# Mobile X-ray cart for the bedside

**Who and why**
- Public hospitals X-ray patients who can't be taken to the X-ray room. They buy by tender, on price, and hold us to every figure below.
- 100 carts a year.

**Moving and parking**
- One person moves it by hand through wards and lifts.
- When travelling, at most 820 mm wide, 1.1 m long and 1.55 m high, so that the user sees over it.
- At most 110 kg, and 150 N of push up a 1:12 ramp.
- Stays parked on a 10° slope.

**Imaging**
- 40 to 125 kV, up to 5 kW for 2 s.
- A four-hour round with 40 such exposures away from a socket. Recharges from 230 V at 300 W.
- Beam centre 500 mm in from the edge of a bed that leaves 300 mm free beneath, with the source 1 m above a detector lying 600 mm above the floor.
- Beam also aims horizontally, ahead and to either side.
- Field of 350 × 430 mm at 1 m.
- The tube head goes up and down with one hand, at most 50 N, and stays where it is left.

**Fits**
- Carries a detector of 384 × 460 × 16 mm and 3.1 kg.
- Control tablet on a VESA 75 pattern.

**Strength and safety**
- 250 N forward on the push handle; 250 N down on the tube head.
- Against the ends of travel: 50 Nm rolling the head sideways, 40 Nm tilting it.
- IEC 60601-1 and its X-ray parts. Wiped with disinfectant every day.

**Cost**
- Works cost at most €16,000; all tooling together at most €40,000.

**Our shop**
- Machining, sheet metal, welding, tube bending, printing, painting and electronics in house. Regular suppliers for castings of every kind, forgings, extrusions, plastic and rubber parts, composites, springs, gears, motors and X-ray components.

# The design

**Getting the beam over the bed**

The source has to stand 1.6 m above the floor and 500 mm in over the bed, yet the travelling cart must stay under 1.55 m. A fixed column with a sliding carriage would be taller than the sight limit. A telescopic one needs two long guides and a balance that works through both, which adds mass, and 110 kg is already tight. So I take a short fixed post with an arm that pitches about an axis 1,275 mm up and folds forward for travel. From that axis the source is 705 mm ahead and about 165 mm above when the arm is level.

The arm swings from −60° to +45°. At +13.5° the source is at 1.6 m, and the beam is 646 mm ahead of the pivot. The cabinet's front, with its screw heads, stands 89 mm ahead of the pivot, so 557 mm is left over the bed. The front of the base must go under the bed, so everything ahead of the cabinet stays low; the top of the front bumper is at 236 mm.

The head needs three more hand movements. The yoke rolls ±90° about the arm, which aims the beam to either side. The head tilts from −30° to +120° in the yoke, which keeps the beam vertical up to +30° of arm. The collimator turns ±90°. The post doesn't swivel; the user steers the cart instead, which saves a large bearing.

Two fixed 160 mm wheels at the rear and two 125 mm swivel casters in front steer like a trolley. Four swivel casters would drift sideways in a corridor. A drive motor would ease the ramp but costs mass and money. Without it, 103 kg × 9.81 × 0.083 gives 84 N on 1:12, and about 20 N of rolling drag comes on top.

**Five kilowatts from a 300 W charger**

The socket can't feed an exposure, so a 48 V, 20 Ah lithium iron phosphate battery does. At 6 kW out, 94% efficiency and a sagged 44 V it gives 145 A, or 149 A with the 24 V converter, against a rating of 160 A for 2 s; sag and efficiency must be measured. Forty exposures take 40 × 12 kJ, or 133 Wh. Four hours of the 24 V converter at its full 150 W take 600 Wh. The battery holds 960 Wh.

The high voltage could be made in the cabinet, which would lighten the head. But then 125 kV cables, thick and stiff, would have to pass three joints. I put transformer, multipliers and tube together in an oil tank in the head. Only a 6.5 mm power cable, a 6 mm signal cable and an earth wire then run up the post and through arm, roll spindle, yoke and left trunnion. Two multipliers, one plus and one minus, halve the voltage to earth to 63 kV. The price is a head of about 16 kg.

**Holding up the head**

The head gives 16 × 9.81 × 0.705 = 111 Nm about the pivot; with yoke and arm I estimate 141 Nm. A counterweight is too heavy, and a gas spring loses force over the years. A coil spring in the post does it: 9.5 mm wire, 63 mm across, 19.4 N/mm, squeezed by 143 mm with the arm level. That is 2,770 N on a 50 mm crank, or 139 Nm. The crank's angle makes the spring's moment follow the load's; by estimate they stay within 6 Nm of each other over the whole swing.

Two friction rings take up the rest: 2 × 250 N × 0.35 × 56.5 mm = 10 Nm. With the arm level the hand then needs (10 + 6) / 0.705, about 23 N. At 600 N a ring the drag would be 24 Nm, and the head would take 79 N at the top of its swing. Disc springs would hardly be squeezed at 250 N and would soon lose that force to wear, so a wave spring presses each ring; it is squeezed by 2.5 mm, and 0.1 mm of wear costs it 10 N. An index plunger pins the arm level or folded.

The spring pulls through one 12 mm rod. At most it carries 3.6 kN, or 43 MPa in the M12 thread and 50 MPa in the web of its eye. With that reserve in tempered 42CrMo4 I leave out a separate fall catch. Spring, swivel and pins bear the same load; their safety factors to IEC 60601-1 must be worked out before release.

**What a hundred a year allows**

The tooling aim rules out die casting. Drum, arm, yoke and tank are sand cast in A356, with 1 to 1.5° of draft, 2 mm or more of stock on most milled faces, and cores for the slot, the cable ways and the oil room. A welded arm would need many pieces to join a round foot to a hollow beam.

The chassis is extruded 6063 box tube and laser-cut 6061 plate, with saddle and fenders folded from 5052, all welded; the seats of the brake shaft are reamed in line afterwards. The cabinet's walls are 1.2 mm sheet, cut and folded: aluminium in front and at the sides, steel behind, where hands press the switches. The post is an extrusion with its own section, so that screw ports and thick flats for the pivots come with it. Only the wheel hoods and the two head covers are injection moulded; the cabinet's top is vacuum formed. One tool makes both hoods, and what differs between left and right is cut afterwards. Small hollow covers, clips and the tilt knob are printed in PA12. Wheel guards and bumpers, but for the printed end buffers, are milled from acetal, coloured through, so scrapes don't show bare metal.

Tube, battery, chargers, converter, power modules, transformers, multipliers, tablet, wheels and bearings are bought.

**Putting it together and getting back in**

Arm, drum, spring and post form one unit. With the arm on its upper stop, the nuts on the rod squeeze the spring by its first 108 mm, reached through the post's foot. Later the preload is set through a small cover in front. The tube and everything under oil are wired on the tank's lid, in the open, before the tank is lowered over them. The rear cover slides out under the push bar, and its leads have slack enough to unplug afterwards.

**Against the brief**

- Width: met, 740 of 820 mm, over the hub caps.
- Travelling length: met, 990 of 1,100 mm, from push bar to head. Height: met, about 1,390 of 1,550 mm; with the arm level it is 1,573 mm.
- Mass: not shown yet, about 103 kg with oil by estimate. That is only 7 kg under the limit, so all pieces, cables and paint must be weighed. In steel the chassis would weigh 28.5 kg instead of 9.8, and the cabinet's front and sides 5.9 kg instead of 2.0; that cart would come to 126 kg, 16 kg over. Aluminium makes each cart dearer. It keeps the thicknesses of steel: three times the cart's weight on the middle of the spine, with 536 mm between the wheels, gives 406 Nm or 7 MPa, where 6063 softened by welding yields at about 65 MPa. The cheeks at the axles and the deck under the post are to be tested.
- Push on the ramp: about 104 N, to be tested.
- Parking: two spring leaves press on the rear tyres with about 400 N each. At a friction of 0.4 that is 320 N, against 175 N on 10°. To be tested.
- Exposure, round and charging: the tube is rated 125 kV and 5 kW, the round takes 733 of 960 Wh before losses, and the charger is a 300 W unit. To be tested, from 40 kV up.
- Reach: met, 557 mm against 500 mm at the asked height. With a vertical beam the source rises to 1,770 mm. Above that the beam leans, by 15° at the top.
- Horizontal beam: met ahead. Sideways it uses the whole roll range, with nothing to spare, so the roll stop's groove must be lengthened to cover its tolerance. Ahead it needs the arm at −30° or higher.
- Field: met, about 480 mm square at 1 m against 350 × 430 mm.
- Hand force: to be tested. With the arm level it is 23 N plus the friction of the spring's joints. For a straight push up or down the lever shrinks to 380 mm at the top and 498 mm at the bottom: (10 + 6) / 0.380 gives 42 N at the top, and (10 + 6) / 0.498 gives 32 N at the bottom. What the spring's joints add at the top must be measured, as little room is left under 50 N.
- Staying put: 10 Nm of friction against 6 Nm out of balance, to be tested.
- Detector: met. It stands on its long side between lips 464 mm apart.
- Tablet: met, four M4 on VESA 75.
- Push handle: 125 N on each leg with 89 mm of lever gives 11 MPa in the 28 × 2 tube. In the middle of the 487 mm cross bar, 250 N gives at most 30 Nm or 31 MPa. Its feet, their bolts and the sheet frame are to be tested.
- 250 N on the head, arm pinned level: 190 Nm puts 2.5 kN on the plunger, or 45 MPa on the cast foot. Over 6.5 mm of lever it bends the 8 mm pin with about 320 MPa, which its maker has yet to confirm. To stay upright, the cart needs its centre of mass more than 110 mm behind the casters' contact; battery and cabinet stand well behind that. Both to be tested.
- End stops: 50 Nm puts 2.4 kN on the 6 mm roll pin, 66 MPa on its groove and about 560 MPa of bending in the hardened pin; 40 Nm puts 1.4 kN on the 8 mm tilt pin. To be tested.
- Standards: 2 mm of lead surrounds the tube except at the port. Leakage, insulation and stability are to be tested.
- Disinfectant: the arm's bearings are sealed, but the roll joint isn't. It needs a seal between housing and collar, which isn't in the model yet. To be tested.
- Cost and tooling: not costed. Both must be added up from quotes, against €16,000 and €40,000.

design.py (build123d, millimetres) builds the pieces and their assembly, and ends with product, the parts list, where each made piece names the folder of its shop programs. Its other words: bodies: what moves as one, the first standing still; joins: how the copies of a body hold; joints: a tree, each at 0 in the pose drawn; stops: copies that meet at the end of a range; loops: pins that close a linkage; couples: gears, screws, belts and cables; followers: pushed along until they touch; rolls: how it runs on the floor; springs: their two ends; cables: drawn only; order: each copy with the way it comes from, and how far; show: about six seconds of the product at work; along: threaded on before the wire is fixed; limbs: a latch, tab or flap that bends as part of its piece; carries: the load of its use; yearly: how many are made in a year; spec: the ratings, loads, sizes and flows of such a product; drives: what moves each axis; tools: tool points with their payload; tolerances: datums, sizes and fits that matter, by piece. Part 1 of 6:

FILE: design.py
"""Mobile bedside X-ray cart: base, cabinet, sprung arm, yoke, tube head and collimator. Every axis is moved by hand."""
import math
from functools import cache

from build123d import *


HEIGHT, WIDTH = 1573, 740
SIDES = (1, -1)  # right, left
UP, DOWN, FORE, AFT, RIGHT, LEFT = (0, 0, 1), (0, 0, -1), (0, 1, 0), (0, -1, 0), (1, 0, 0), (-1, 0, 0)
CUT, COMMON = Mode.SUBTRACT, Mode.INTERSECT
DRAFT, MOULD_DRAFT = 1, 0.6  # degrees, on sand castings and on mouldings
STOCK = 2  # on the faces of a casting that are milled
MOULD_SLOPE = math.tan(math.radians(MOULD_DRAFT))

# ---- Base. The origin is the floor under the rear plate; single pieces of base and cabinet share it.
DECK_Z, DECK_T, DECK_HALF, DECK_REAR, DECK_FRONT = 250, 8, 227, 3, 283
UNDER_DECK = DECK_Z - DECK_T
CHEEK_T, BULKHEAD_T, WEB_T, CAP_T = 6, 6, 4, 3
CHEEK_X = DECK_HALF - CHEEK_T
SPINE_W, SPINE_H, SPINE_TOP, TUBE_WALL, TUBE_R = 180, 100, 208, 3, 6
SPINE_REAR, SPINE_LOW = DECK_REAR + BULKHEAD_T, SPINE_TOP - SPINE_H
BEAM_Y, BEAM_W, BEAM_H, BEAM_HALF = 605, 90, 60, 247
BEAM_REAR, BEAM_FRONT = BEAM_Y - BEAM_W / 2, BEAM_Y + BEAM_W / 2
OUTRIGGER_L = BEAM_HALF - CAP_T - SPINE_W / 2
BUMPER_T, BUMPER_R, BUFFER_HALF, TONGUE = 28, 6, 273, (18, 70, 16)
CASTER_X, CASTER_Y, CASTER_H, CASTER_D, CASTER_W, TRAIL, BOSS_D = 210, 618, 145, 125, 40, 25, 25
WHEEL_X, AXLE_Y, WHEEL_D, WHEEL_W, WHEEL_HUB = 270, 57, 160, 44, 52
AXLE_Z = WHEEL_D / 2
HOOD_R, HOOD_W, HOOD_LOW, HOOD_PITCH, HOOD_SEAM, SHELL_T = 87, 94, 38, 64, 0.5, 3
FENDER_X, FENDER_HALF, FENDER_LIP, FENDER_T, CORNER_X = 352, AXLE_Y - DECK_REAR, 160, 2, 272
GUARD_T, GUARD_R, GUARD_LOW, HUB_CAP_D, GUARD_SEAM, HOOD_HOLE = 20, 12, 20, 76, (1.5, 1), (8, 200)
FENDER_END_T, GUARD_SINK, GUARD_PLUG = 5, 9, (10, 3)
# Parking brake: a quarter turn of the pedal rolls a shaft from a deep flat, past centre, onto a shallow one, and so bends a leaf spring onto each rear tyre.
# A leaf presses with 400 N, and still holds the cart on 10 degrees when its tyre has lost 2.3; shims under its root win that back
PARK_D, PARK_FLATS, PARK_FLAT_X, PARK_TURN, PARK_PIN, PARK_BUSH, PARK_SPRING_H = 16, (4, 7.7), 243, 90, 5, (18, 24, 1.5), 1.5
SHOE_T, SHOE_GAP, SHOE_LEAN, SHOE_TIP, SHOE_CAM, SHOE_ROOT = 1.5, 1.5, 10, -8, 30, 90  # the last three up the leaf from where it meets the tyre
ANCHOR, SHOE_PITCH, HOOD_NOTCH = (WHEEL_X + WHEEL_W / 2 - DECK_HALF, 30, 12), 24, (70, HOOD_LOW - AXLE_Z, 28)  # notch: ahead of the axle, from and to
PEDAL_X, PEDAL, PEDAL_ANGLE, PARK_LEVER, PARK_STOP_R, PARK_STOP_D = -354, (110, 5, 28), 75, (33, 8, 10), 24, 10  # long, half the tip, wide
SILL_HALF, SILL_D, SILL_H, SILL_EDGE = 178, 50, 55, 3  # the rear bumper
SILL_LOW, SILL_REAR = DECK_Z - SILL_H, DECK_REAR - SILL_D
PLATE_HALF, PLATE_LOW, PLATE_T, SKID_X, SKID_Y = 219, 62, 3, 196, 22
RATING_PLATE, PLATE_NOTCH = (68, 58, 2), (3, 24)
POCKET_HALF, POCKET_T, POCKET_Y, POCKET_TOP = 177, 1.5, (-46, -18), (365, 411)
POCKET_SLOTS, POCKET_PITCH, KNOB_X, KNOB_Y = 11, 24, 160, -27
POCKET_GAP, POCKET_LIP = 20.5, (464, 16, 25)  # an ISO 4090 detector of 384 x 460 x 16 lies on its long side, under the controls; lips apart, wide and high

# ---- Cabinet
CAB_HALF, CAB_REAR, CAB_UPPER, CAB_LOWER, CAB_SEAM = 229, 21, 229, 285, 105
CAB_LOW, CAB_LEDGE, CAB_RIM, CAB_TOP, SKIRT_TOP = 251, 576, 838, 856, 425
COVER_T, COVER_R, TOP_T, TOP_GAP = 1.2, 4, 2.5, 0.5
FRAME_T, BRIDGE_T, BRIDGE_Y, BAY_Y, BAY_T, BAY_LOW = 2.5, 3, (66, 190), 178, 2, 430
FRAME_X = CAB_HALF - COVER_T
FRAME_IN, BRIDGE_Z = FRAME_X - FRAME_T, CAB_TOP - TOP_T
HOUSING_HALF, HOUSING_FRONT = 78, 366  # the post's cover
VENTS, VENT_W, VENT_SLOT, VENT_PITCH, VENT_COUNT = [(-142, 673), (141, 481)], 66, 4, 7.3, 11
RADIO_Z, RADIO_BOX, REST_Z, REST_BAR, ROUTER_Z = 701, (148, 240, 35), 631, (124, 34, 7), 735
REST_FLOOR = 3.5
STOP_AT, GAUGE_AT, KEY_AT, JACK_AT = (137, 737), (150, 694), (152, 661), (115, 664)
JACK_PLATE = (32, 22, 4)
INLET_AT, SWITCH_AT, CORD_Z = (-CAB_HALF, 55, 480), (251, 158, 758), 647
BAR_D, BAR_WALL, BAR_R, BAR_Y, BAR_Z, BAR_LEG, BAR_SLOPE = 28, 2, 45, -75, 872, 126, 45
BAR_SHIM, BAR_SHIM_T = ((38, 100), (767, 789)), 1.5  # the bar stands on the frame, and the rear cover slides out under it
WELD_NUT = (10.5, 0.9, 14, 6.5)  # DIN 929 M8: its hole in the frame, its pilot's length, across flats, and high over all
BAR_IN = FRAME_X + BAR_SHIM_T
BAR_X, BAR_FOOT_Z = BAR_IN + BAR_D / 2, (756, 800)
STALK_Y, STALK_W, STALK_D, STALK_FOOT, VESA, VESA_T = 132, 45, 40, (84, 72, 8), 75, 5
CONSOLE_AT, CONSOLE_LEAN, CRADLE, CRADLE_FLOOR, VESA_V = (0, 75, 1023), 38, (290, 156, 28), 5, 24
TABLET, SCREEN, TABLET_SINK, CLIP_LEG, CRADLE_SLOT = (270, 136, 10), (256, 80), 7, 44, (50, 4)
# Inside the cabinet. Places on the board plate are (x, z).
BATTERY, BATTERY_Y, STRAP_Y, STRAP_T, PAD, PAD_GAP = (330, 130, 150), 113, (50, 104), 2, (100, 50, 6), 4
SINK_AT, SINK_L, SINK_H, BUS_PITCH, BUS_H = (-145, 700), 150, 40, 23, 70
IGBT_X, CAPACITOR_X = [SINK_AT[0] - 20, SINK_AT[0] + 20], [-45, 15, 75]
BOARD_AT, BOARD, BOARD_T, BOARD_LIFT, GROMMET_AT, EARTH_AT = (130, 796), (140, 80), 1.6, 8, (0, 575), (-195, 810)
UNITS = {  # place, and width, height, depth
    "Battery charger": ((-110, 490), (180, 95, 45)),
    "Capacitor charger": ((-118, 582), (180, 72, 45)),
    "Converter": ((140, 600), (100, 70, 35)),
    "Contactor": ((50, 490), (46, 60, 58)),
    "Fuse holder": ((150, 490), (70, 30, 30)),
    "Terminal strip": ((0, 640), (90, 24, 26)),
    "Resonant capacitor": ((165, 545), (60, 30, 45)),
    "Current transformer": ((68, 545), (40, 30, 30)),
}
CONTROL_PLUGS = {  # on the board, from its middle
    "gates": (-50, -31), "head": (-31, -31), "fan": (-14, -31), "coil": (14, -31), "stop": (30, -31), "supply": (48, -31),
    "tablet": (-50, 31), "router": (-32, 31), "jack": (-15, 31), "hand switch": (20, 31), "battery": (45, 31),
}
REGULATOR_AT, REGULATOR = (-30, 797), (110, 80)
REGULATOR_PLUGS = {"left gate": (-35, -32), "right gate": (-16, -32), "current": (16, -32), "control": (34, -32), "volts": (16, 32)}
FUSE_X, BAR_T = (IGBT_X[1], CAPACITOR_X[0]), 2  # the link fuse is the only way from the capacitors' plus to the bridges
FAN, FAN_T, FAN_PITCH = 92, 25, 82.5

# ---- Column and A1. Drum and arm have their origin on the A1 axis.
POST_Y, A1_Z, A1_RANGE = 280, 1275, (-60, 45)
POST_W, POST_D, POST_WALL, POST_FLAT, POST_PORT, FOOT = 100, 150, 4, 43, (30, 53), (144, 160, 10)
FLAT_STOCK, POST_REAR_WALL, DUCT, DUCT_Z = 0.5, 5.5, (20, 10, 1), (650, 1050)
DUCT_Y = POST_REAR_WALL + (DUCT[1] - POST_D) / 2
SERVICE_Z, POST_WINDOW, SERVICE_HOLE, SERVICE_COVER = 600, (40, 80), (56, 100), (80, 140)  # the spanner's way to the rod's nuts
DRUM_R, DRUM_HALF, SLOT_HALF, NECK_Z, SPIGOT = 81, 62, 24, -95, (12, 44, 70)
POST_SEAT = (SPIGOT[1] + 4, SPIGOT[2] + 2)  # so wide and deep the flats are cut to size
WEB_X, CUP_D, DRUM_CAP_D, DRUM_CAP_T, CLIP_GROOVE = 34, 140, 150, 3, (143, 48, 52)
ROTOR_R, ROTOR_HALF, ROTOR_BOSS, CHANNEL, RIM_GAP = 79, 22, 23, 15.5, (188, 350)
SHAFT_D, SHAFT_HALF, SHAFT_SEAT, SHAFT_FLATS, BRAKE_SLOT, KEY = 25, 57.5, 41, 16.97, 17, (32, 8, 7)  # key DIN 6885
BEARING, SNAP_RING = (25, 52, 15), (57.9, 1.1, 3.6)  # 6205 NR to ISO 464; its ring across, thick, and how far in it bears
SEAT_X = ROTOR_BOSS + BEARING[2] - SNAP_RING[2]
BOND, PRESS = 0.03, 0.04  # play of a seat that takes retaining compound, and oversize of a pressed bush
SLOT_COVER, SLOT_COVER_W, SLOT_COVER_T = (172, 210), 60, 0.8
RIM_T, RIM_SLOT, RIM_LIP, HUB_D = 7, 7.8, 1.8, 42  # two round-lipped nylon strips leave the cables a slot under the 8 of IEC 60601-1 for fingers
# A guide under the arm's foot keeps the cables in the middle of that slot and off its ends, and a clamp holds them in the beam
GUIDE_Y, GUIDE_Z, GUIDE_SLOT, GUIDE_FLARE, GUIDE_SCREW, CORE_LEDGE = 7, (-112, -82), (7, 17), 3, -104, -86
CABLE_CLAMP, CABLE_CLAMP_AT = (13, 18, 12), (135, 157)  # bore, across, long
LINING, BRAKE_T, BRAKE_SPRING_H = (94, 132, 9), 4, 3.9  # a wave spring puts 250 N on each lining: 10 Nm in all
STOP_R, STOP_D, STOP_ANGLE = 38, 10, 90 - sum(A1_RANGE) / 2
# An index plunger on the drum's front pins the arm down for travel, or level for taking the head off
LATCH_X, LATCH_ANGLE, LATCH_PITCHES, LATCH_D, LATCH_STROKE = -15, -20, (A1_RANGE[0], 0), 8, 10
LATCH_FLAT, LATCH_BRIDGE, LATCH_RELIEF = 79.5, (100, 25, 16), 2.5
# Balancer: the crank pin pulls a rod through a swivel block and squeezes the spring under it
CRANK_R, CRANK_ANGLE, CRANK_PIN, SWIVEL_AT, SWIVEL, PIVOT = 50, 186, 12, (-22, -250), (83, 25, 30), (12, 32)
PIVOT_PLAY = 0.06  # the pins are m6, so their bronze bushes are reamed to 12 E8 after pressing, those of the post in line
ROD_D, ROD_L, ROD_STUD, ROD_THREAD, ROD_PIN, ROD_PIN_Z, SEAT_T, SEAT_WASHER = 12, 710, 26, 220, 3, 8, 8, (14, 58, 6)
EYE_D, EYE_T, EYE_WEB, EYE_BOSS, EYE_TAIL = 26, 13, (6, 12), (20, 40), 165
SPRING_D, SPRING_WIRE, SPRING_COILS, SPRING_FREE, SPRING_L = 63, 9.5, 28, 518, 375  # 19.4 N a mm, 2770 N with the arm level
ARM_W, ARM_H, ARM_RISE, ARM_END, ARM_WALL, ARM_END_WALL = 110, 54, 168, 478, 5.5, 20
CRANK_REAR, CRANK_FRONT, CRANK_LEAN, CRANK_KNEE = -44, 38, 22, 30
ARM_UNDER, ARM_COVER, ARM_COVER_T = ARM_RISE - ARM_H / 2, (50, (50, 190)), 1.5
ARM_WINDOW = (30, (100, 170))  # the cables are led round the knee through it

# ---- A2. The cartridge has its origin on the arm's end face, z forward
A2_RANGE, HOUSING_T, BARREL_D, BARREL_L, ROLL_BUSH = (-90, 90), 12, 39, 50, (25, 28, 20)
COLLAR_D, COLLAR_T, SPINDLE_BORE, SPINDLE_TAIL, PILOT_D, WASHER_T = 72, 14, 13, 66, 24, 2
ROLL_STOP_R, ROLL_STOP_D, ROLL_STOP_DEPTH, ROLL_SPRING_H, SPINDLE_SEAT = 21, 6, 7, 1.85, BARREL_L + 1  # 700 N and the bushes give 11 Nm of drag

# ---- Yoke, head and collimator have their origin where the tilt axis meets the beam.
REACH, A3_RANGE, A4_RANGE = 705, (-30, 120), (-90, 90)  # tilted back to its stop, the collimator still turns clear of yoke and loop grip
YOKE_BACK = ARM_END + HOUSING_T + WASHER_T + COLLAR_T - REACH
YOKE_FACE, YOKE_IN, YOKE_OUT, YOKE_TIP, YOKE_R, YOKE_WALL, YOKE_COVER_T = -155, 154, 180, 30, (22, 60), 5, 2
YOKE_TOP, YOKE_LOW, YOKE_PAD = ARM_H / 2, YOKE_COVER_T - ARM_H / 2, (37, 12)
LOOP_X, LOOP_Y, LOOP_D, LOOP_WALL, LOOP_R, HOOP_TOP, LOOP_LOW, LOOP_SLANT, SOCKET_Z = (-116, -44), -183, 16, 2, 24, 73, -140, 15, 7
LOOP_KNEE, LOOP_LEAN = -34, 15
YOKE_LUG, TANK_LUG = (-80, -174, 13), (-137, 70)
TRUNNION_D, TRUNNION_FLANGE, TRUNNION_NOTCH, TRUNNION_BORE, TILT_KNOB = 28, (52, 10), (-15, 22, 14), 20, (52, 28)
TILT_STOP_R, TILT_STOP_D, CLAMP_T, DOG, THRUST_T = 28, 8, 6, (24, 12, 7), 1.5
KNOB_SPRINGS, KNOB_SPRING_H, KNOB_RECESS = 4, 1, (23.5, 3)  # in series: 500 N over 2 mm of travel give 6.5 Nm of drag
EAR_X, EAR_T, EAR_R, EAR_BOSS, TILT_BUSH = 131, 12, 36, 46, 32
KNOB_SEAT = YOKE_OUT + TRUNNION_FLANGE[1] - KNOB_RECESS[1] + KNOB_SPRINGS * KNOB_SPRING_H + 1.6
TILT_BOLT_L, TILT_BOLT_SINK, KEEPER, KEEPER_AT = 90, 14, (2, 14), 4  # a pin across the bolt's tip lets the knob back off 1.4 and no more
HEAD_HALF, HEAD_REAR, HEAD_FRONT, HEAD_LOW, HEAD_TOP = 150, -92, 123, -63, HEIGHT - A1_Z - ARM_RISE
HEAD_BROW, SEAM_Y, CROWN_HALF, CROWN_Z, LAMP_AT = 106, -25, 141, 87, (-46, 102)
HATCH_Z, HATCH_RING, HATCH_D, HATCH_T, DISPLAY, DISPLAY_Z = 48, (124, 8), 104, 7, (124, 76, 7), 14
# Tank and what stands in its oil. The transformer stands in a low bay at the front, whose shelf carries feed-through, filler, cut-out and board.
LID_T, TANK, TANK_TOP, TANK_WALL, TANK_RIM, PORT_D, FILTER = 12, (226, 140), 100, 5, 14, 42, (52, 2)
TANK_Y, SHELF_Z, SHELF_PAD, ROOF_PAD, EAR_DOWEL_Y = (-TANK[1] / 2, 103), 33, 6, 2, 10
GASKET, GASKET_GROOVE = (3.2, 3), (5, 2.4)  # wide, high: squeezed by a fifth
LID_TOP = HEAD_LOW + LID_T
TANK_LOW, FOCUS_Z, TANK_MIDDLE = LID_TOP, HEAD_LOW + 60, sum(TANK_Y) / 2  # collimator face 60 from the focus
PAD_Z, BLADDER_Z = SHELF_Z + SHELF_PAD, TANK_TOP + ROOF_PAD
BLADDER, BLADDER_AT = (214, 53, 22, -5.5), (80, -48)  # long, wide, high, and y of its middle from its nipple; the oil swells by 185 ml from -20 to 65 C
FEED_AT, FEED_D, FEED_PITCH, FEED_LIFT, FEED_H, FEED_BOSS = (-82, 81), 20, 34, 60, 44, 5
FILLER_AT, CUT_OUT_AT, CUT_OUT_H = (-28, 85), (90, 85), 12
# The tube lies along x in an acrylic sleeve. Jacket, two cups and collar put 2 of lead in every ray from the focus, but for the port.
# At 63 kV, bare metal and the cores of leads stand 18 or more from earth, and potted parts have 6 of epoxy and 12 of oil
ANODE_X, STEM_D, ANODE_PIN_R, ANODE_SEAT, RADIATOR_D, RADIATOR_TAIL, RADIATOR_Z, RADIATOR_SCREW_R = 56, 22, 7.5, 5, 34, 28, (-12, 10, 14), 9.5
RADIATOR_GROOVES = range(-9, 4, 4)
SHIELD_D, SHIELD_BORE, SHIELD_HALF, CAP_FLANGE, CAP_SPIGOT, CAP_HOLE = 70, 50, 70, 4, 3, 11
OIL_HOLES, CUSHION = (8, 19.5), (16, 26, 7, 52)  # cushion: bore, across, long, from the focus
JACKET_BORE, JACKET_HALF, PORT_COLLAR, HV_LEAD_X = 70.4, 63, (35, 41, -31), 82
CUP_X, CUP_R, CUP_HALF, CUP_SIDE, CUP_FOOT = 101, 59, 53, (90, 22), (84, 4)  # side: from x, up to z; foot: from x, thick
SADDLE_X, SADDLE_T, SADDLE_HALF, SADDLE_TOP, SADDLE_MOUTH, SADDLE_FOOT = 42, 8, 46, 28, 26, (58, 6)
TRANSFORMER, TRANSFORMER_Y = (72, 54, 72), 66.5  # round an E65 core
MULTIPLIER, MULTIPLIER_AT, MULTIPLIER_FOOT = (134, 46, 36), (21, 26, 65), (40, 21, 6)  # foot: y and z of its screw, and thick
FILAMENT_X, FILAMENT_D = -70, 36
HEAD_BOARD, HEAD_BOARD_AT, HEAD_BOARD_ROWS, HEAD_BOARD_LIFT = (140, 46), (4, 92), (-14, 0), 16
LAMP_LEAD_AT, LAMP_LEAD_IN, LAMP_GROOVE = (136, 84), (0, 46.5), (4, 2.5)  # down through the lid, along its underside, and down through the flange
HEAD_PLUGS = {"tank": (-44.5, -6), "supply": (-18, -6), "left lamp": (-44, -18), "right lamp": (22, -18), "display": (38, -18), "guard": (55, -18), "field lamp": (56, -6)}
GRIP_Y, GRIP_T, GRIP_X, GRIP_LOW, GRIP_BAR = 55, 16, (99, 130, 149), -209, 19
CASE, CASE_T, CASE_R, CASE_LOW, CASE_PANEL, WINDOW = (170, 150), 2, 22, -175, (116, 3), (116, 2)
# Collimator's swivel and shutters
FLANGE_PCD, FLANGE_D, LIP_D, LIP_LOW, WAVE_T, TOP_PLATE_T, GLIDE_T, A4_STOP_R = 92, 110, 122, -72, 2.5, 2, 1, 66
A4_STOP_TURN = 90  # pin and slot lie in front, so that both flanges of the top plate hang on whole sheet
FLANGE_SHIFT, FLANGE_SEAT, FLANGE_WASHER = 1.5, 4, (5.3, 12, 2)  # the flange is slid under the focal spot before its screws are tightened
CASE_TOP = HEAD_LOW - WAVE_T
BLADE, BLADE_T, BLADE_AXIS, RAIL, OPENING = (40, 124, 27), 2, 16, 50, 20
SHUTTERS = {"Cross": (0, -163, 39, CASE[0] / 2), "Long": (-90, -133, 32, CASE[1] / 2)}  # turn, height, widest opening, wall
LEAD, LEAD_T, APERTURE, MIRROR_Z, BRIDGE_LOW, BRIDGE_FEET, LEDGE = 50, 2, (80, 43), -95, -104, (76, 28), (12, 10)
SNOUT, LAMP_SHIFT, LAMP_PITCH, LAMP_WASHER, LIGHT_HOLE = (56, 52, 9), 3, 38, (3.2, 15, 1), 22  # the lamp's shift moves the field by 20 at 1 m, and makes up for 0.9 degrees at the mirror
DIAPHRAGM, DIAPHRAGM_Z, LINING_T, TRAY_Z, TAPE, TAPE_AT = (62, 32.5), -70, 0.5, -79, (44, 14), (30, -148)
NUT_L, BUSH_L, GUIDE_BORE, SHAFT_OUT = 28, 14, 6.5, 12  # the long nut alone squares a blade; the bush floats on its rod of 6
LAMP_LEAD_Z, LINING_TOP = TRAY_Z + 2, CASE_TOP - 20
LAMP_Y = FOCUS_Z - MIRROR_Z  # lamp and focus lie equally far from the mirror, so that light and beam cover the same field

PITCH = {3: 0.5, 4: 0.7, 5: 0.8, 6: 1, 8: 1.25, 10: 1.5, 12: 1.75, 16: 2}
CLINCH = {3: (4.2, 6.3, 1.5), 4: (5.4, 7.9, 2), 5: (6.4, 8.7, 2), 6: (8.7, 11, 4)}  # a self-clinching nut's hole, body and height
CLEAR = {2.9: 3.2, 3: 3.4, 3.5: 3.9, 4: 4.5, 4.2: 4.6, 5: 5.5, 6: 6.6, 8: 9, 10: 11, 12: 13, 16: 17}


# ------------------------------------------------------------------ places
def seat(point, way):
    """A place whose z points along way: where a screw's head bears, or a round piece stands."""
    return Location(Plane(point, x_dir=FORE if abs(way[0]) > 0.5 else RIGHT, z_dir=way))


def both(x, y, z, way=None):
    """Right and left; without a way they face outward."""
    return [seat((s * x, y, z), (s, 0, 0) if way is None else (s * way[0], *way[1:])) for s in SIDES]


def four(x, y, z, way=UP, about=(0, 0)):
    return [seat((about[0] + s * x, about[1] + t * y, z), way) for s in SIDES for t in SIDES]


def board_holes(size, z, about=(0, 0), rows=None):
    """Six screws, 5 from a board's edges unless their rows are given."""
    return [Pos(about[0] + k * (size[0] / 2 - 5), about[1] + y, z) for k in (-1, 0, 1) for y in rows or (size[1] / 2 - 5, 5 - size[1] / 2)]


def polar(radius, angle):
    return radius * math.cos(math.radians(angle)), radius * math.sin(math.radians(angle))


def at_x(x):
    return Plane.YZ.offset(x)


def at_y(y):
    """Sketch in x and z; its normal points aft."""
    return Plane.XZ.offset(-y)


def at_z(z):
    return Plane.XY.offset(z)


def lean(y):
    """How far the head's covers have drawn in from their seam at y."""
    return abs(y - SEAM_Y) * MOULD_SLOPE


def on_head_sides(y, z, half=HEAD_HALF):
    return [seat((s * (half - lean(y)), y, z), (s, 0, 0)) * Rot(0, math.copysign(MOULD_DRAFT, y - SEAM_Y), 0) for s in SIDES]


HOME, TURNED, ALONG_X = Location(), Rot(0, 0, 180), [seat((0, 0, 0), RIGHT)]
PANEL, BAY = Location(at_y(CAB_REAR)), Location(at_y(BAY_Y))
CONSOLE = Location(CONSOLE_AT, (CONSOLE_LEAN, 0, 0))
A1 = Pos(0, POST_Y, A1_Z)
ROLL = A1 * seat((0, ARM_END, ARM_RISE), FORE)
HEAD = A1 * Pos(0, REACH, ARM_RISE)
CRANK_AT = polar(CRANK_R, CRANK_ANGLE)
STRUT_L = math.dist(CRANK_AT, SWIVEL_AT)
STRUT = A1 * Location((0, *SWIVEL_AT), (math.degrees(math.asin((SWIVEL_AT[0] - CRANK_AT[0]) / STRUT_L)), 0, 0))
SPRING_TOP = -SWIVEL[2] / 2 - SEAT_WASHER[2] - SEAT_T
SPRING_LOW = SPRING_TOP - SPRING_L
POST_LOW, POST_TOP = DECK_Z + FOOT[2], A1_Z + NECK_Z
CLIP_PLACES = [Location((s * CRADLE[0] / 2, t * CRADLE[1] / 2, 0), (0, 0, turn)) for s, t, turn in ((-1, -1, 0), (1, -1, 90), (1, 1, 180), (-1, 1, 270))]
MIRROR = Location((0, 0, MIRROR_Z), (45, 0, 0))
RAILS = {name: Location((0, 0, z + BLADE_AXIS), (0, 0, turn)) for name, (turn, z, _, _) in SHUTTERS.items()}  # x along the travel
INWARD = LEFT
SHOE = Location((0, AXLE_Y, AXLE_Z), (-SHOE_LEAN, 0, 0)) * Pos(0, WHEEL_D / 2 + SHOE_GAP)  # the leaves' inner face; z runs up them
PARK = SHOE * seat((0, SHOE_T + PARK_FLATS[0], SHOE_CAM), RIGHT)
LATCH = Rot(LATCH_ANGLE, 0, 0) * seat((0, LATCH_FLAT, 0), FORE)
SERVICE = seat((0, HOUSING_FRONT, SERVICE_Z), FORE)
ANODE = seat((ANODE_X, 0, FOCUS_Z), RIGHT)
SHIELD_ENDS = [turn * seat((SHIELD_HALF, 0, FOCUS_Z), RIGHT) for turn in (HOME, TURNED)]  # anode, cathode
EAR_DOWELS = four(EAR_X + EAR_T / 2, EAR_DOWEL_Y, LID_TOP)
LAMP_RUN = Location((*LAMP_LEAD_IN, HEAD_LOW), (0, 0, math.degrees(math.atan2(LAMP_LEAD_AT[1] - LAMP_LEAD_IN[1], LAMP_LEAD_AT[0] - LAMP_LEAD_IN[0]))))  # x along the groove
LAMP_RUN_L = math.dist(LAMP_LEAD_AT, LAMP_LEAD_IN)
FILAMENT = seat((FILAMENT_X, MULTIPLIER_AT[1] - MULTIPLIER[1] / 2, MULTIPLIER_AT[2]), FORE)
FEED, FEED_POSTS = Pos(*FEED_AT, LID_TOP + FEED_LIFT), [Pos(FEED_AT[0] + s * FEED_PITCH / 2, FEED_AT[1], LID_TOP) for s in SIDES]
BLADDER_PADS = [Pos(s * BLADDER_AT[0], BLADDER_AT[1], BLADDER_Z) for s in SIDES]
TILT_BOLT = seat((KNOB_SEAT + TILT_BOLT_SINK, 0, 0), RIGHT)
KEEPER_HOLE = seat((0, 0, KEEPER_AT - TILT_BOLT_L), FORE)
LAMP_INSERTS = both(LAMP_PITCH / 2, LAMP_Y, MIRROR_Z, FORE)
GUIDE_HALF = POST_FLAT - SPIGOT[0]
GUIDE_INSERTS = both(GUIDE_HALF, 0, GUIDE_SCREW)
RIM_SCREWS = ((TANK[0] + TANK_RIM) / 2, TANK_Y[1] - TANK_MIDDLE + TANK_RIM / 2)

EARTH_STUDS = {  # in which piece, where, and through how much sheet
    "Board plate": (BAY * Pos(*EARTH_AT), BAY_T),
    "Rear cover": (seat((-FRAME_X, 55, 540), RIGHT), COVER_T),
    "Post cover": (seat((-HOUSING_HALF, 255, 415), LEFT), COVER_T),
}

# name: standard, thread, length, frame, seats in that frame. Those that go into metal take medium threadlocker, but for terminals.
SCREWS = {
    "Rear bumper screw": ("ISO4762", 8, 25, HOME, both(130, SPINE_REAR, 220, FORE)),
    "Rear plate screw": ("ISO7380", 6, 10, HOME, both(125, 0, 143, AFT) + both(125, 0, 88, AFT)),
    "Axle bolt": ("ISO4017", 16, 100, HOME, both(WHEEL_X + WHEEL_HUB / 2, AXLE_Y, AXLE_Z)),
    "Corner screw": ("ISO4762", 6, 25, HOME, [p for x in (188, 208) for p in both(x, SPINE_REAR, SILL_LOW + SILL_H / 2, FORE)]),
    "Hood screw": ("ISO7045", 4, 12, HOME, [p for s in SIDES for p in both(FENDER_X - GUARD_T - SHELL_T, AXLE_Y + s * HOOD_PITCH / 2, AXLE_Z, INWARD)]),
    "Guard screw": ("ISO4762", 5, 16, HOME, [p for y in (-30, 30) for z in (204, 232) for p in both(FENDER_X - GUARD_SINK, AXLE_Y + y, z)]),
    "Hub cap screw": ("ISO4762", 5, 30, HOME, both(FENDER_X - GUARD_T, AXLE_Y, AXLE_Z, INWARD)),
    "Shoe screw": ("ISO4762", 6, 12, SHOE, [p for s in SIDES for p in both(WHEEL_X + s * SHOE_PITCH / 2, SHOE_T, SHOE_ROOT + ANCHOR[1] / 2, FORE)]),
    "Bumper screw": ("ISO4762", 8, 30, HOME, both(CASTER_X, CASTER_Y, SPINE_TOP + 18, UP)),
    "Buffer screw": ("ISO4762", 4, 20, HOME, both(BEAM_HALF + 9, BEAM_REAR + 4.5, SPINE_TOP + BUMPER_T / 2, AFT)),
    "Frame screw": ("ISO4762", 6, 12, HOME, [p for y in (45, 100, 255) for p in both(210, y, DECK_Z + FRAME_T, UP)]),
    "Strap screw": ("ISO4762", 5, 10, HOME, four(182, 15, DECK_Z + STRAP_T, about=(0, sum(STRAP_Y) / 2))),
    "Battery screw": ("ISO4762", 5, 8, HOME, four(150, BATTERY[1] / 2 + 4.75, DECK_Z, about=(0, BATTERY_Y))),  # their heads stop the battery
    "Foot screw": ("ISO4762", 8, 20, HOME, [p for y in (-65, 0, 65) for p in both(61, POST_Y + y, POST_LOW, UP)]),
    "Port screw": ("ISO10642", 8, 30, HOME, four(*POST_PORT, DECK_Z, DOWN, (0, POST_Y))),
    "Shell screw": ("ISO7380", 4, 8, HOME, [p for y, z in ((122, 290), (265, 290), (265, 550), (122, 790), (208, 815)) for p in both(CAB_HALF, y, z)]),
    "Cover screw": ("ISO7380", 4, 8, HOME, both(CAB_HALF, 90, 290) + both(CAB_HALF, 90, 700)),
    "Top screw": ("ISO7380", 4, 10, HOME, four(195, 40, CAB_TOP, about=(0, 122))),
    "Collar screw": ("TAPPING", 3.5, 13, HOME, both(HOUSING_HALF, 300, CAB_RIM - 8)),
    "Bar screw": ("ISO7380", 8, 40, HOME, [p for y in (50, 82) for p in both(BAR_IN + BAR_D, y, sum(BAR_FOOT_Z) / 2)]),
    "Service screw": ("ISO7380", 4, 8, HOME, [SERVICE * Pos(0, s * (SERVICE_COVER[1] / 2 - 9), COVER_T) for s in SIDES]),
    "Holder screw": ("ISO7380", 4, 12, HOME, [seat((CAB_HALF + 4, SWITCH_AT[1], SWITCH_AT[2] + dz), RIGHT) for dz in (-21, 21)]),
    "Inlet screw": ("ISO7045", 3, 10, HOME, [seat((INLET_AT[0] - 3, INLET_AT[1], INLET_AT[2] + dz), LEFT) for dz in (-20, 20)]),
    "Stalk screw": ("ISO4762", 5, 12, HOME, four(33, 26, BRIDGE_Z - BRIDGE_T, DOWN, (0, STALK_Y))),
    "Cradle screw": ("ISO4762", 4, 10, CONSOLE, four(VESA / 2, VESA / 2, CRADLE_FLOOR - CRADLE[2], about=(0, VESA_V))),  # VESA 75
    "Clip screw": ("TAPPING", 2.9, 9.5, CONSOLE, [p * seat(spot, DOWN) for p in CLIP_PLACES for spot in ((24, 5, -3.5), (5, 24, -3.5))]),
    "Radio cover screw": ("TAPPING", 3.5, 13, PANEL, four(62, 108, -COVER_T, DOWN, (0, RADIO_Z))),
    "Router screw": ("ISO7045", 3, 6, PANEL, both(35, ROUTER_Z, -COVER_T, DOWN)),
    "Rest screw": ("TAPPING", 3.5, 13, PANEL, both(48, REST_Z, RADIO_BOX[2] + REST_FLOOR, UP)),
    "Gauge screw": ("ISO7045", 3, 6, PANEL, [seat((GAUGE_AT[0] + s * 26, GAUGE_AT[1], -COVER_T), DOWN) for s in SIDES]),
    "Fan screw": ("ISO7045", 3, 30, PANEL, four(FAN_PITCH / 2, FAN_PITCH / 2, -8 - FAN_T, DOWN, VENTS[0])),
    "Unit screw": ("ISO7045", 4, 8, BAY, [seat((x + s * (w / 2 + 7), z, 2), UP) for (x, z), (w, _, _) in UNITS.values() for s in SIDES]),
    "Capacitor screw": ("ISO7045", 4, 8, BAY, [seat((x, SINK_AT[1] + BUS_PITCH / 2 + s * 33, 2), UP) for x in CAPACITOR_X for s in SIDES]),
    "Sink screw": ("ISO4762", 4, 10, BAY, four(53, 60, 4, about=SINK_AT)),
    "Module screw": ("ISO4762", 5, 16, BAY, four(20, 40, SINK_H + 7, about=SINK_AT)),
    "Bus screw": ("ISO4762", 5, 10, BAY, [seat((x, SINK_AT[1] + dz, BUS_H + BAR_T * (2 if dz and x in FUSE_X else 1)), UP) for dz in (0, BUS_PITCH) for x in IGBT_X + CAPACITOR_X]),
    "Output screw": ("ISO4762", 5, 8, BAY, [seat((x, SINK_AT[1] - BUS_PITCH, BUS_H), UP) for x in IGBT_X]),
    "Board screw": ("ISO7045", 3, 6, BAY, board_holes(BOARD, BOARD_LIFT + BOARD_T, BOARD_AT) + board_holes(REGULATOR, BOARD_LIFT + BOARD_T, REGULATOR_AT)),
    "Spigot screw": ("ISO10642", 6, 16, A1, [p for y in (-12, 12) for dz in (17, 53) for p in both(POST_W / 2, y, NECK_Z - dz)]),
    "Bonding screw": ("ISO7380", 4, 12, A1, [seat((0, -POST_D / 2, NECK_Z - 16), AFT)]),
    "Latch screw": ("ISO4762", 6, 25, A1, [LATCH * Pos(s * 42, 0, LATCH_BRIDGE[2]) for s in SIDES]),
    "Guide screw": ("ISO10642", 4, 20, A1, both(POST_FLAT - 0.05, 0, GUIDE_SCREW)),
    "Cable clamp screw": ("ISO7380", 4, 6, A1, [seat((0, CABLE_CLAMP_AT[0], ARM_UNDER - ARM_COVER_T), DOWN)]),
    "Arm cover screw": ("ISO7380", 4, 8, A1, [seat((0, y - s * 10, ARM_UNDER - ARM_COVER_T), DOWN) for y, s in zip(ARM_WINDOW[1], SIDES)]),
    "Arm earth screw": ("ISO7380", 4, 12, A1, [seat((0, ARM_COVER[1][1] + 12, ARM_UNDER), DOWN)]),
    "Yoke earth screw": ("ISO7045", 4, 8, HEAD, [seat(YOKE_LUG, DOWN) * Pos(0, 0, 0.8)]),
    "Tank earth screw": ("ISO7045", 4, 6, HEAD, [Pos(*TANK_LUG, LID_TOP + 0.8)]),
    "Housing screw": ("ISO4762", 6, 16, ROLL, four(44, 14, 5.5)),
    "Yoke screw": ("ISO4762", 6, 25, HEAD, both(22, YOKE_BACK + YOKE_PAD[1], 14, FORE) + both(22, YOKE_BACK + YOKE_PAD[1], -14, FORE)),
    "Yoke cover screw": ("ISO7380", 4, 10, HEAD, both(167, 21, -YOKE_TOP, DOWN) + both(80, LOOP_Y - 5, -YOKE_TOP, DOWN) + [seat((0, YOKE_FACE - 8, -YOKE_TOP), DOWN)]),
    "Hoop screw": ("ISO4762", 6, 25, HEAD, [seat((x, LOOP_Y, SOCKET_Z + 7), DOWN) for x in LOOP_X]),
    "Loop screw": ("ISO4026", 5, 20, HEAD, [seat((x, LOOP_Y - 14.35, -10), AFT) for x in LOOP_X]),
    "Trunnion screw": ("ISO4762", 4, 12, HEAD, [p for turn in (-100, 0, 100) for p in both(YOKE_OUT + 5, *polar(20, turn))]),
    "Tank screw": ("ISO4762", 5, 20, HEAD, [p for x, y in ((30, RIM_SCREWS[1]), (90, RIM_SCREWS[1]), (RIM_SCREWS[0], 24), (RIM_SCREWS[0], 73)) for p in four(x, y, HEAD_LOW + 5.5, DOWN, (0, TANK_MIDDLE))]),
    "Ear screw": ("ISO4762", 6, 20, HEAD, four(EAR_X + EAR_T / 2, 22, HEAD_LOW + 6.5, DOWN)),
    "Shield screw": ("ISO4762", 4, 12, HEAD, four(SADDLE_X, SADDLE_FOOT[0] - 6, LID_TOP + SADDLE_FOOT[1])),
    "Cup screw": ("ISO7045", 4, 10, HEAD, four(CUP_X - 6, 38, LID_TOP + CUP_FOOT[1])),
    "Cap screw": ("ISO4762", 4, 16, HEAD, [end * Pos(*polar((SHIELD_D + SHIELD_BORE) / 4, turn), CAP_FLANGE) for end in SHIELD_ENDS for turn in (90, 210, 330)]),
    "Radiator screw": ("ISO4762", 4, 12, HEAD, [SHIELD_ENDS[0] * Pos(s * RADIATOR_SCREW_R, 0, CAP_FLANGE) for s in SIDES]),
    "Jacket screw": ("ISO4026", 5, 6, HEAD, both(SADDLE_X, -JACKET_BORE / 2 - LEAD_T - 6, FOCUS_Z, AFT)),  # they earth the jacket
    "Anode screw": ("ISO4762", 5, 12, HEAD, [ANODE * Pos(0, 0, ANODE_SEAT)]),
    "Filament screw": ("ISO4762", 4, 55, HEAD, [FILAMENT * Pos(0, 0, MULTIPLIER[1])]),
    "Transformer screw": ("ISO4762", 4, 8, HEAD, both(TRANSFORMER[0] / 2 + 7, TRANSFORMER_Y, LID_TOP + 2, UP)),
    "Feed screw": ("ISO4762", 4, 8, HEAD, [p * Pos(0, 0, FEED_LIFT + 2) for p in FEED_POSTS]),
    "Multiplier screw": ("ISO4762", 4, 12, HEAD, [p for s in SIDES for p in both(SADDLE_X + SADDLE_T / 2 + MULTIPLIER_FOOT[2], s * MULTIPLIER_FOOT[0], MULTIPLIER_FOOT[1])]),
    "Head board screw": ("ISO7045", 3, 6, HEAD, board_holes(HEAD_BOARD, PAD_Z + HEAD_BOARD_LIFT + BOARD_T, HEAD_BOARD_AT, HEAD_BOARD_ROWS)),
    "Rear head screw": ("ISO7380", 4, 10, HEAD, on_head_sides(-72, HEAD_LOW + 7) + on_head_sides(-40, HEAD_LOW + 7)),
    "Front head screw": ("ISO7380", 4, 10, HEAD, on_head_sides(0, HEAD_LOW + 7) + on_head_sides(95, HEAD_LOW + 7)),
    "Hatch screw": ("TAPPING", 2.9, 13, HEAD, [seat((25, HEAD_REAR - HATCH_RING[1] - 4, HATCH_Z + 35), AFT)]),
    "Display screw": ("TAPPING", 2.9, 13, HEAD, [p for s in SIDES for p in both(56, HEAD_FRONT - 9 - DISPLAY[2], DISPLAY_Z + s * 32, AFT)]),
    "Grip screw": ("ISO4762", 5, 25, HEAD, [p for x in (105, 119) for p in both(x, GRIP_Y, HEAD_LOW - GRIP_BAR, DOWN)]),
    "Flange screw": ("ISO7380", 5, 12, HEAD, four(*polar(FLANGE_PCD / 2, 45), HEAD_LOW - FLANGE_SEAT - FLANGE_WASHER[2], DOWN)),  # four bolts on a 92 diagonal
    "Case screw": ("ISO7380", 3, 8, HEAD, both(CASE[0] / 2, 25, -77) + both(CASE[0] / 2, -25, -77)),
    "Bridge screw": ("TAPPING", 2.9, 13, HEAD, four(*BRIDGE_FEET, BRIDGE_LOW + 4)),
    "Field lamp screw": ("ISO7045", 3, 16, HEAD, [p * Pos(0, 0, SNOUT[2] + LAMP_WASHER[2]) for p in LAMP_INSERTS]),
    "Window screw": ("TAPPING", 2.9, 9.5, HEAD, four(52, 52, CASE_LOW - WINDOW[1], DOWN)),
}


def seats(*names, frame=None):
    """The seats of these screws: in their own frame, or seen from another one."""
    return [p if frame is None else frame.inverse() * SCREWS[n][3] * p for n in names for p in SCREWS[n][4]]


def side(places, s):
    return [p for p in places if p.position.X * s > 0]


def behind(grip, *names):
    """Where a nut stands on these screws."""
    return [p * seat((0, 0, -grip), DOWN) for p in seats(*names, frame=HOME)]


FRAME_NUTS = behind(COVER_T + FRAME_T, "Shell screw", "Cover screw") + behind(4 + COVER_T + FRAME_T, "Holder screw")
CLINCHED = {  # sheet too thin to tap: thread and places of its nuts
    "Rear plate": (6, both(SKID_X, SKID_Y, PLATE_LOW + PLATE_T, UP)),
    "Detector pocket": (5, both(KNOB_X, KNOB_Y, DECK_Z + POCKET_T, UP)),
    "Right frame": (4, side(FRAME_NUTS, 1)),
    "Left frame": (4, side(FRAME_NUTS, -1)),
    "Bridge": (4, behind(TOP_T + BRIDGE_T, "Top screw")),
    "Board plate": (4, behind(2 + BAY_T, "Unit screw", "Capacitor screw") + behind(4 + BAY_T, "Sink screw")),
    "Post cover": (4, behind(2 * COVER_T, "Service screw")),
    "Top plate": (3, behind(CASE_T + TOP_PLATE_T, "Case screw")),
}


# ------------------------------------------------------------------ features
def block(x, y, z, mode=Mode.ADD):
    """A box between two values of x, y and z; a single number means both ways from 0."""
    spans = [sorted(v) if isinstance(v, (tuple, list)) else (-v, v) for v in (x, y, z)]
    with Locations(tuple(lo for lo, _ in spans)):
        Box(*(hi - lo for lo, hi in spans), align=Align.MIN, mode=mode)


def pin(places, d, start, end, mode=Mode.ADD):
    """Cylinders along each place's z, from start to end."""
    with Locations(*[p * Pos(0, 0, (start + end) / 2) for p in places]):
        Cylinder(d / 2, abs(end - start), mode=mode)


def cone(places, d, tip, high, mode=Mode.ADD):
    """Drafted bosses that stand on each place."""
    with Locations(*places):
        Cone(d / 2, tip / 2, high, align=(Align.CENTER, Align.CENTER, Align.MIN), mode=mode)


def drill(places, d, depth, start=0):
    """Holes that go in from each place, start to depth under it."""
    pin(places, d, -start, -depth, CUT)


def tap(places, d, depth, start=0):
    """Blind threads, drilled three pitches deeper."""
    drill(places, d, depth, start)
    drill(places, d - PITCH[d], depth + 3 * PITCH[d], start)


def lead_in(places, d, size=0.6):
    """The chamfer at a bore's mouth."""
    with Locations(*places):
        Cone(d / 2, d / 2 + size, size, align=(Align.CENTER, Align.CENTER, Align.MAX), mode=CUT)


def countersink(places, d, depth):
    drill(places, CLEAR[d], depth)
    with Locations(*places):
        Cone(0, 1.12 * d, 1.12 * d, align=(Align.CENTER, Align.CENTER, Align.MAX), mode=CUT)


def clinch_holes(sheet, t, frame=HOME):
    d, places = CLINCHED[sheet]
    drill([frame.inverse() * p for p in places], CLINCH[d][0], t)


def outline(plane, corners):
    """A polygon; a corner's third number is its radius."""
    with BuildSketch(plane) as sketch:
        Polygon(*[c[:2] for c in corners], align=None)
        for u, v, radius in (c for c in corners if len(c) > 2 and c[2]):
            fillet(sketch.vertices().sort_by_distance((u, v, 0))[0], radius)
    return sketch.sketch


def slab(plane, corners, depth, mode=Mode.ADD):
    extrude(outline(plane, corners), depth, dir=plane.z_dir, mode=mode)


def rect(u, v, radius=0):
    (u0, u1), (v0, v1) = (s if isinstance(s, (tuple, list)) else (-s, s) for s in (u, v))
    return [(u0, v0, radius), (u1, v0, radius), (u1, v1, radius), (u0, v1, radius)]


def mirrored(half):
    """Closes the right half of an outline with its left."""
    return half + [(-c[0], *c[1:]) for c in reversed(half)]


def folded(plane, path, t, radius, length):
    """Sheet bent square along path; the metal lies to the path's left."""
    ways = [(Vector(*b) - Vector(*a)).normalized() for a, b in zip(path, path[1:])]
    near, far = [], []
    for point, a, b in zip(path, ways[:1] + ways, ways + ways[-1:]):
        turn = round(a.cross(b).Z)
        across = (a + b) * (t if turn else t / 2)
        near.append((*point, {1: radius + t, -1: radius, 0: 0}[turn]))
        far.append((point[0] - across.Y, point[1] + across.X, {1: radius, -1: radius + t, 0: 0}[turn]))
    slab(plane, near + far[::-1], length)


def turned(profile, mode=Mode.ADD):
    """Revolves (radius, z) about z."""
    revolve(outline(Plane.XZ, profile), Axis.Z, mode=mode)


def slots(plane, spots, length, width, turn, depth):
    with BuildSketch(plane) as sketch:
        with Locations(*spots):
            SlotOverall(length, width, rotation=turn)
    extrude(sketch.sketch, depth, mode=CUT)


def arc_slot(plane, radius, angles, width, depth):
    with BuildSketch(plane) as sketch:
        SlotArc(Edge.make_circle(radius, start_angle=angles[0], end_angle=angles[1]), width)
    extrude(sketch.sketch, depth, dir=plane.z_dir, mode=CUT)


def obround(plane, grow=0):
    """The post's section."""
    with BuildSketch(plane) as sketch:
        SlotOverall(POST_D + 2 * grow, POST_W + 2 * grow, rotation=90)
    return sketch.sketch


def swept(points, radius, d, wall=0):
    with BuildLine() as path:
        FilletPolyline(*points, radius=radius)
    with BuildSketch(Plane(points[0], z_dir=Vector(points[1]) - Vector(points[0]))) as section:
        Circle(d / 2)
        if wall:
            Circle(d / 2 - wall, mode=CUT)
    sweep(section.sketch, path.line)


def box_tube(plane, w, h, length, wall=TUBE_WALL, radius=TUBE_R):
    slab(plane, rect(w / 2, h / 2, radius), length)
    slab(plane, rect(w / 2 - wall, h / 2 - wall, radius - wall), length, CUT)


def hexagon(places, across, start, end, mode=Mode.ADD):
    with BuildSketch(*[Plane(p).offset(start) for p in places]) as sketch:
        RegularPolygon(across / 2, 6, major_radius=False)
    extrude(sketch.sketch, end - start, mode=mode)

# ------------------------------------------------------------------ standard parts
HEADS = {  # across, high
    "ISO4762": {4: (7, 4), 5: (8.5, 5), 6: (10, 6), 8: (13, 8), 10: (16, 10)},
    "ISO7380": {3: (5.7, 1.65), 4: (7.6, 2.2), 5: (9.5, 2.75), 6: (10.5, 3.3), 8: (14, 4.4)},
    "ISO7045": {3: (5.6, 2.4), 4: (8, 3.1)},
    "TAPPING": {2.9: (5.5, 2.4), 3.5: (6.6, 2.9), 4.2: (8, 3.5)},
    "ISO4017": {8: (13, 5.3), 16: (24, 10)},
}


@cache
def screw(standard, d, length):
    with BuildPart() as part:
        across, high = HEADS.get(standard, {}).get(d, (d, 0))
        r, tip = across / 2, 0.8 * d if standard == "TAPPING" else 0.1 * d
        head = {"ISO4762": [(d / 2, 0), (r, 0), (r, 0.9 * high), (0.9 * r, high)], "ISO10642": [(d / 2, -0.62 * d), (1.12 * d, 0)], "ISO4026": [(d / 2, 0)], "ISO4017": [(d / 2, 0)]}.get(
            standard, [(d / 2, 0), (r, 0), (r, 0.2 * high), (0.82 * r, 0.65 * high), (0.45 * r, high)])
        turned([(0, -length), (0.1 * d if standard == "TAPPING" else 0.4 * d, -length), (d / 2, tip - length), *head, (0, head[-1][1])])
        if standard == "ISO4017":
            hexagon([HOME], across, 0, high)
        else:
            hexagon([HOME], (0.8 if standard == "ISO4762" else 0.5) * d, high - 0.35 * d, high, CUT)
    return part.part


def screws(name):
    standard, d, length, frame, places = SCREWS[name]
    return [frame * p * screw(standard, d, length) for p in places]


@cache
def ring(bore, outside, height):
    """Washers, bushes, bearing rings and, without a bore, shafts."""
    with BuildPart() as part:
        pin([HOME], outside, 0, height)
        if bore:
            pin([HOME], bore, 0, height, CUT)
    return part.part


@cache
def nut(d, across, height, collar=0):
    with BuildPart() as part:
        hexagon([HOME], across, 0, height)
        pin([HOME], across - 1.5, 0, height + collar)
        pin([HOME], d, 0, height + collar, CUT)
    return part.part


@cache
def dowel(d, length):
    with BuildPart() as part:
        pin([HOME], d, 0, length)
        chamfer(part.edges().filter_by(GeomType.CIRCLE), d / 10)
    return part.part


@cache
def revolved(*profile):
    """Any other round standard part, from its half section."""
    with BuildPart() as part:
        turned(list(profile))
    return part.part


@cache
def ring_nut(bore, outside, height):
    with BuildPart() as part:
        pin([HOME], outside, 0, height)
        pin([HOME], bore, 0, height, CUT)
        with PolarLocations(0, 4):
            block((outside / 2 - 2, outside), 2, (0, height), CUT)
    return part.part


def clinch_nuts(sheet):
    d, places = CLINCHED[sheet]
    hole, body, high = CLINCH[d]
    return [p * revolved((d / 2, -0.9), (hole / 2, -0.9), (hole / 2, 0), (body / 2, 0), (body / 2, high), (d / 2, high)) for p in places]


def disc_spring(bore, outside, height, t):
    return revolved((outside / 2, 0), (outside / 2, t), (bore / 2 + 1, height), (bore / 2, height), (bore / 2, height - t), (outside / 2 - 1, 0))


def in_series(base, count, height):
    """The places of a stack of disc springs; it begins and ends on an inner edge."""
    return [base * (Pos(0, 0, k * height) if k % 2 else seat((0, 0, (k + 1) * height), DOWN)) for k in range(count)]


def flanged_bush(bore, outside, flange, t, length):
    """Pushed into a hole whose mouth is z = 0."""
    r = (outside + PRESS) / 2
    return revolved((bore / 2, -length), (r, -length), (r, 0), (flange / 2, 0), (flange / 2, t), (bore / 2, t))


def insert(d, length):
    """Melted into a hole whose mouth is z = 0."""
    return revolved((d / 2, -length), (d / 2 + 0.5, -length), (d / 2 + 0.5, 0), (d / 2, 0))


def grommet(bore, hole, sheet):
    """Stands on the sheet's near face, which is z = 0."""
    return revolved((bore / 2, 2), (hole / 2 + 2, 2), (hole / 2 + 2, 0), (hole / 2, 0), (hole / 2, -sheet), (hole / 2 + 1, -sheet), (hole / 2 + 1, -sheet - 2), (bore / 2, -sheet - 2))


@cache
def spacer(d, across, height, stud, tapped=0):
    """A hexagon spacer with a stud under z = 0."""
    with BuildPart() as part:
        hexagon([HOME], across, 0, height)
        pin([HOME], d, -stud, 0)
        if tapped:
            pin([HOME], d, height - tapped, height, CUT)
    return part.part


# ------------------------------------------------------------------ base
def make_spine():
    with BuildPart() as part:
        box_tube(at_y(BEAM_FRONT - CAP_T).shift_origin((0, BEAM_FRONT - CAP_T, SPINE_TOP - SPINE_H / 2)), SPINE_W, SPINE_H, BEAM_FRONT - CAP_T - SPINE_REAR)
    return part.part


def make_spine_cap():
    with BuildPart() as part:
        slab(Plane.XY, rect(SPINE_W / 2, SPINE_H / 2, TUBE_R), CAP_T)
    return part.part


def make_outrigger():
    """Along x from the spine; the hole lies ahead of the middle, so the left one is turned over."""
    with BuildPart() as part:
        box_tube(Plane.YZ, BEAM_W, BEAM_H, OUTRIGGER_L)
        drill([Pos(CASTER_X - SPINE_W / 2, CASTER_Y - BEAM_Y, BEAM_H / 2)], BOSS_D, BEAM_H)
    return part.part


def make_outrigger_cap():
    with BuildPart() as part:
        slab(Plane.XY, rect(BEAM_W / 2, BEAM_H / 2, TUBE_R), CAP_T)
    return part.part


def make_caster_boss():
    length, flange = SPINE_TOP - CASTER_H, SPINE_TOP - BEAM_H - CASTER_H
    with BuildPart() as part:
        turned([(0, 0), (19.5, 0), (20, 0.5), (20, flange), (BOSS_D / 2 - 0.2, flange), (BOSS_D / 2 - 0.2, length - 1), (BOSS_D / 2 - 1.2, length), (0, length)])
        tap([seat((0, 0, 0), DOWN)], 12, 24)
        tap([Pos(0, 0, length)], 8, 16)
    return part.part


def make_rear_bulkhead():
    with BuildPart() as part:
        block(CHEEK_X, (DECK_REAR, SPINE_REAR), (PLATE_LOW + 8, UNDER_DECK))
        drill(seats("Rear bumper screw"), CLEAR[8], BULKHEAD_T)
        drill(seats("Corner screw"), CLEAR[6], BULKHEAD_T)
        drill(seats("Rear plate screw"), 6, SPINE_REAR)
        for x, low in ((SPINE_W / 2 - 12, SPINE_LOW + 12), ((140, 205), PLATE_LOW + 24), ((-205, -140), PLATE_LOW + 24)):  # save weight behind the rear plate
            slab(at_y(SPINE_REAR), rect(x, (low, SILL_LOW - 5), 12), BULKHEAD_T, CUT)
    return part.part


def make_front_bulkhead():
    with BuildPart() as part:
        block((0, CHEEK_X - SPINE_W / 2), (0, UNDER_DECK - SPINE_LOW), (0, WEB_T))
    return part.part


def make_cheek():
    """Its inner face is x = 0; both sides take the same plate."""
    with BuildPart() as part:
        slab(Plane.YZ, [(DECK_REAR, UNDER_DECK), (DECK_REAR, PLATE_LOW), (24, HOOD_LOW, 12), (118, HOOD_LOW, 12), (187, PLATE_LOW + 4, 12), (187, SPINE_LOW, 10), (DECK_FRONT, SPINE_LOW), (DECK_FRONT, UNDER_DECK)], CHEEK_T)
        drill([seat((0, AXLE_Y, AXLE_Z), LEFT)], 16.2, CHEEK_T)
        pin([PARK], PARK_BUSH[0], 0, CHEEK_T, CUT)
        arc_slot(Plane(PARK), PARK_STOP_R, (PEDAL_ANGLE - PARK_TURN, PEDAL_ANGLE), PARK_STOP_D + 0.4, CHEEK_T)
    return part.part


def make_saddle():
    """Stands on the spine under the post."""
    with BuildPart() as part:
        folded(at_z(SPINE_TOP), mirrored([(HOUSING_HALF, HOUSING_FRONT - 140), (HOUSING_HALF, HOUSING_FRONT)]), WEB_T, 5, UNDER_DECK - SPINE_TOP)
    return part.part


def make_deck():
    with BuildPart() as part:
        slab(at_z(UNDER_DECK), mirrored([(DECK_HALF, DECK_REAR), (DECK_HALF, DECK_FRONT), (HOUSING_HALF, DECK_FRONT, 4), (HOUSING_HALF, HOUSING_FRONT, 9)]), DECK_T)
        slab(at_z(UNDER_DECK), rect(145, (BATTERY_Y - 45, BATTERY_Y + 45), 15), DECK_T, CUT)  # saves weight under the battery
        drill([Pos(0, POST_Y + 15, DECK_Z)], 44, DECK_T)
        for name in ("Frame screw", "Strap screw", "Battery screw", "Foot screw"):
            drill(seats(name), SCREWS[name][1], 30)
    return part.part


def make_rear_bumper():
    with BuildPart() as part:
        block(SILL_HALF, (SILL_REAR, DECK_REAR), (SILL_LOW, DECK_Z))
        chamfer(part.edges().filter_by(Axis.X).group_by(Axis.Z)[-1].sort_by(Axis.Y)[0], SILL_EDGE)
        tap(seats("Rear bumper screw"), 8, BULKHEAD_T + 23)
        drill(both(KNOB_X, KNOB_Y, DECK_Z, UP), 6.6, SILL_H)
    return part.part


def make_rear_plate():
    with BuildPart() as part:
        folded(at_x(-PLATE_HALF), [(0, SILL_LOW - 1), (0, PLATE_LOW), (SKID_Y + 14, PLATE_LOW)], PLATE_T, 3, 2 * PLATE_HALF)
        drill(seats("Rear plate screw"), CLEAR[6], PLATE_T)
        clinch_holes("Rear plate", PLATE_T)
        block(PLATE_NOTCH[0] / 2, (0, PLATE_T), (SILL_LOW - PLATE_NOTCH[1], SILL_LOW), CUT)
    return part.part


def make_rating_plate():
    w, h, t = RATING_PLATE
    with BuildPart() as part:
        slab(Plane.XY, [(0, 0, 2), (w, 0, 2), (w, h, 2), (10, h, 2), (0, h - 10, 2)], t)
    return part.part


def make_wheel_spacer():
    with BuildPart() as part:
        pin([HOME], 30, 0, WHEEL_X - WHEEL_HUB / 2 - DECK_HALF)
        chamfer(part.edges().filter_by(GeomType.CIRCLE), 0.5)
        pin([HOME], 16.5, 0, 30, CUT)
    return part.part


def wheel(d, width, hub, hub_width):
    """A polyurethane tyre on a dished core, about z."""
    r, w = d / 2, width / 2
    half = [(hub / 2, hub_width / 2), (hub / 2 + 12, hub_width / 2), (hub / 2 + 16, w - 8), (r - 20, w - 8), (r - 16, w), (r, w, 8)]
    return revolved(*half, *[(c[0], -c[1], *c[2:]) for c in reversed(half)])


GUARD_X = FENDER_X - GUARD_T
GUARD = Pos(GUARD_X, AXLE_Y, AXLE_Z)
GUARD_HOLES = [GUARD.inverse() * p for p in side(seats("Guard screw"), 1)]


def hood_cup(inset):
    """A cup about the axle, from the cheek outward along x; its outer half steps in at a seam."""
    r, deep = HOOD_R - inset, HOOD_W - inset
    seam = r - HOOD_W / 2 * MOULD_SLOPE
    with BuildPart() as part:
        revolve(outline(Plane.XY, [(0, 0), (0, r), (HOOD_W / 2, seam), (HOOD_W / 2, seam - HOOD_SEAM), (deep, r - HOOD_SEAM - deep * MOULD_SLOPE, 5 - inset), (deep, 0)]), Axis.X)
    return part.part


def hood_skin():
    """The cup is open below. Two bosses reach on to the guard."""
    rise, low = HOOD_W * MOULD_SLOPE, HOOD_LOW - AXLE_Z
    with BuildPart() as part:
        add(hood_cup(0))
        slab(at_y(HOOD_R), [(0, low), (HOOD_W, low + rise), (HOOD_W, -HOOD_R), (0, -HOOD_R)], 2 * HOOD_R, CUT)
        cone(HOOD_BOSSES, 20, 19, GUARD_X - DECK_HALF - HOOD_W)
    return part.part


HOOD_BOSSES = [seat((HOOD_W, s * HOOD_PITCH / 2, 0), RIGHT) for s in SIDES]
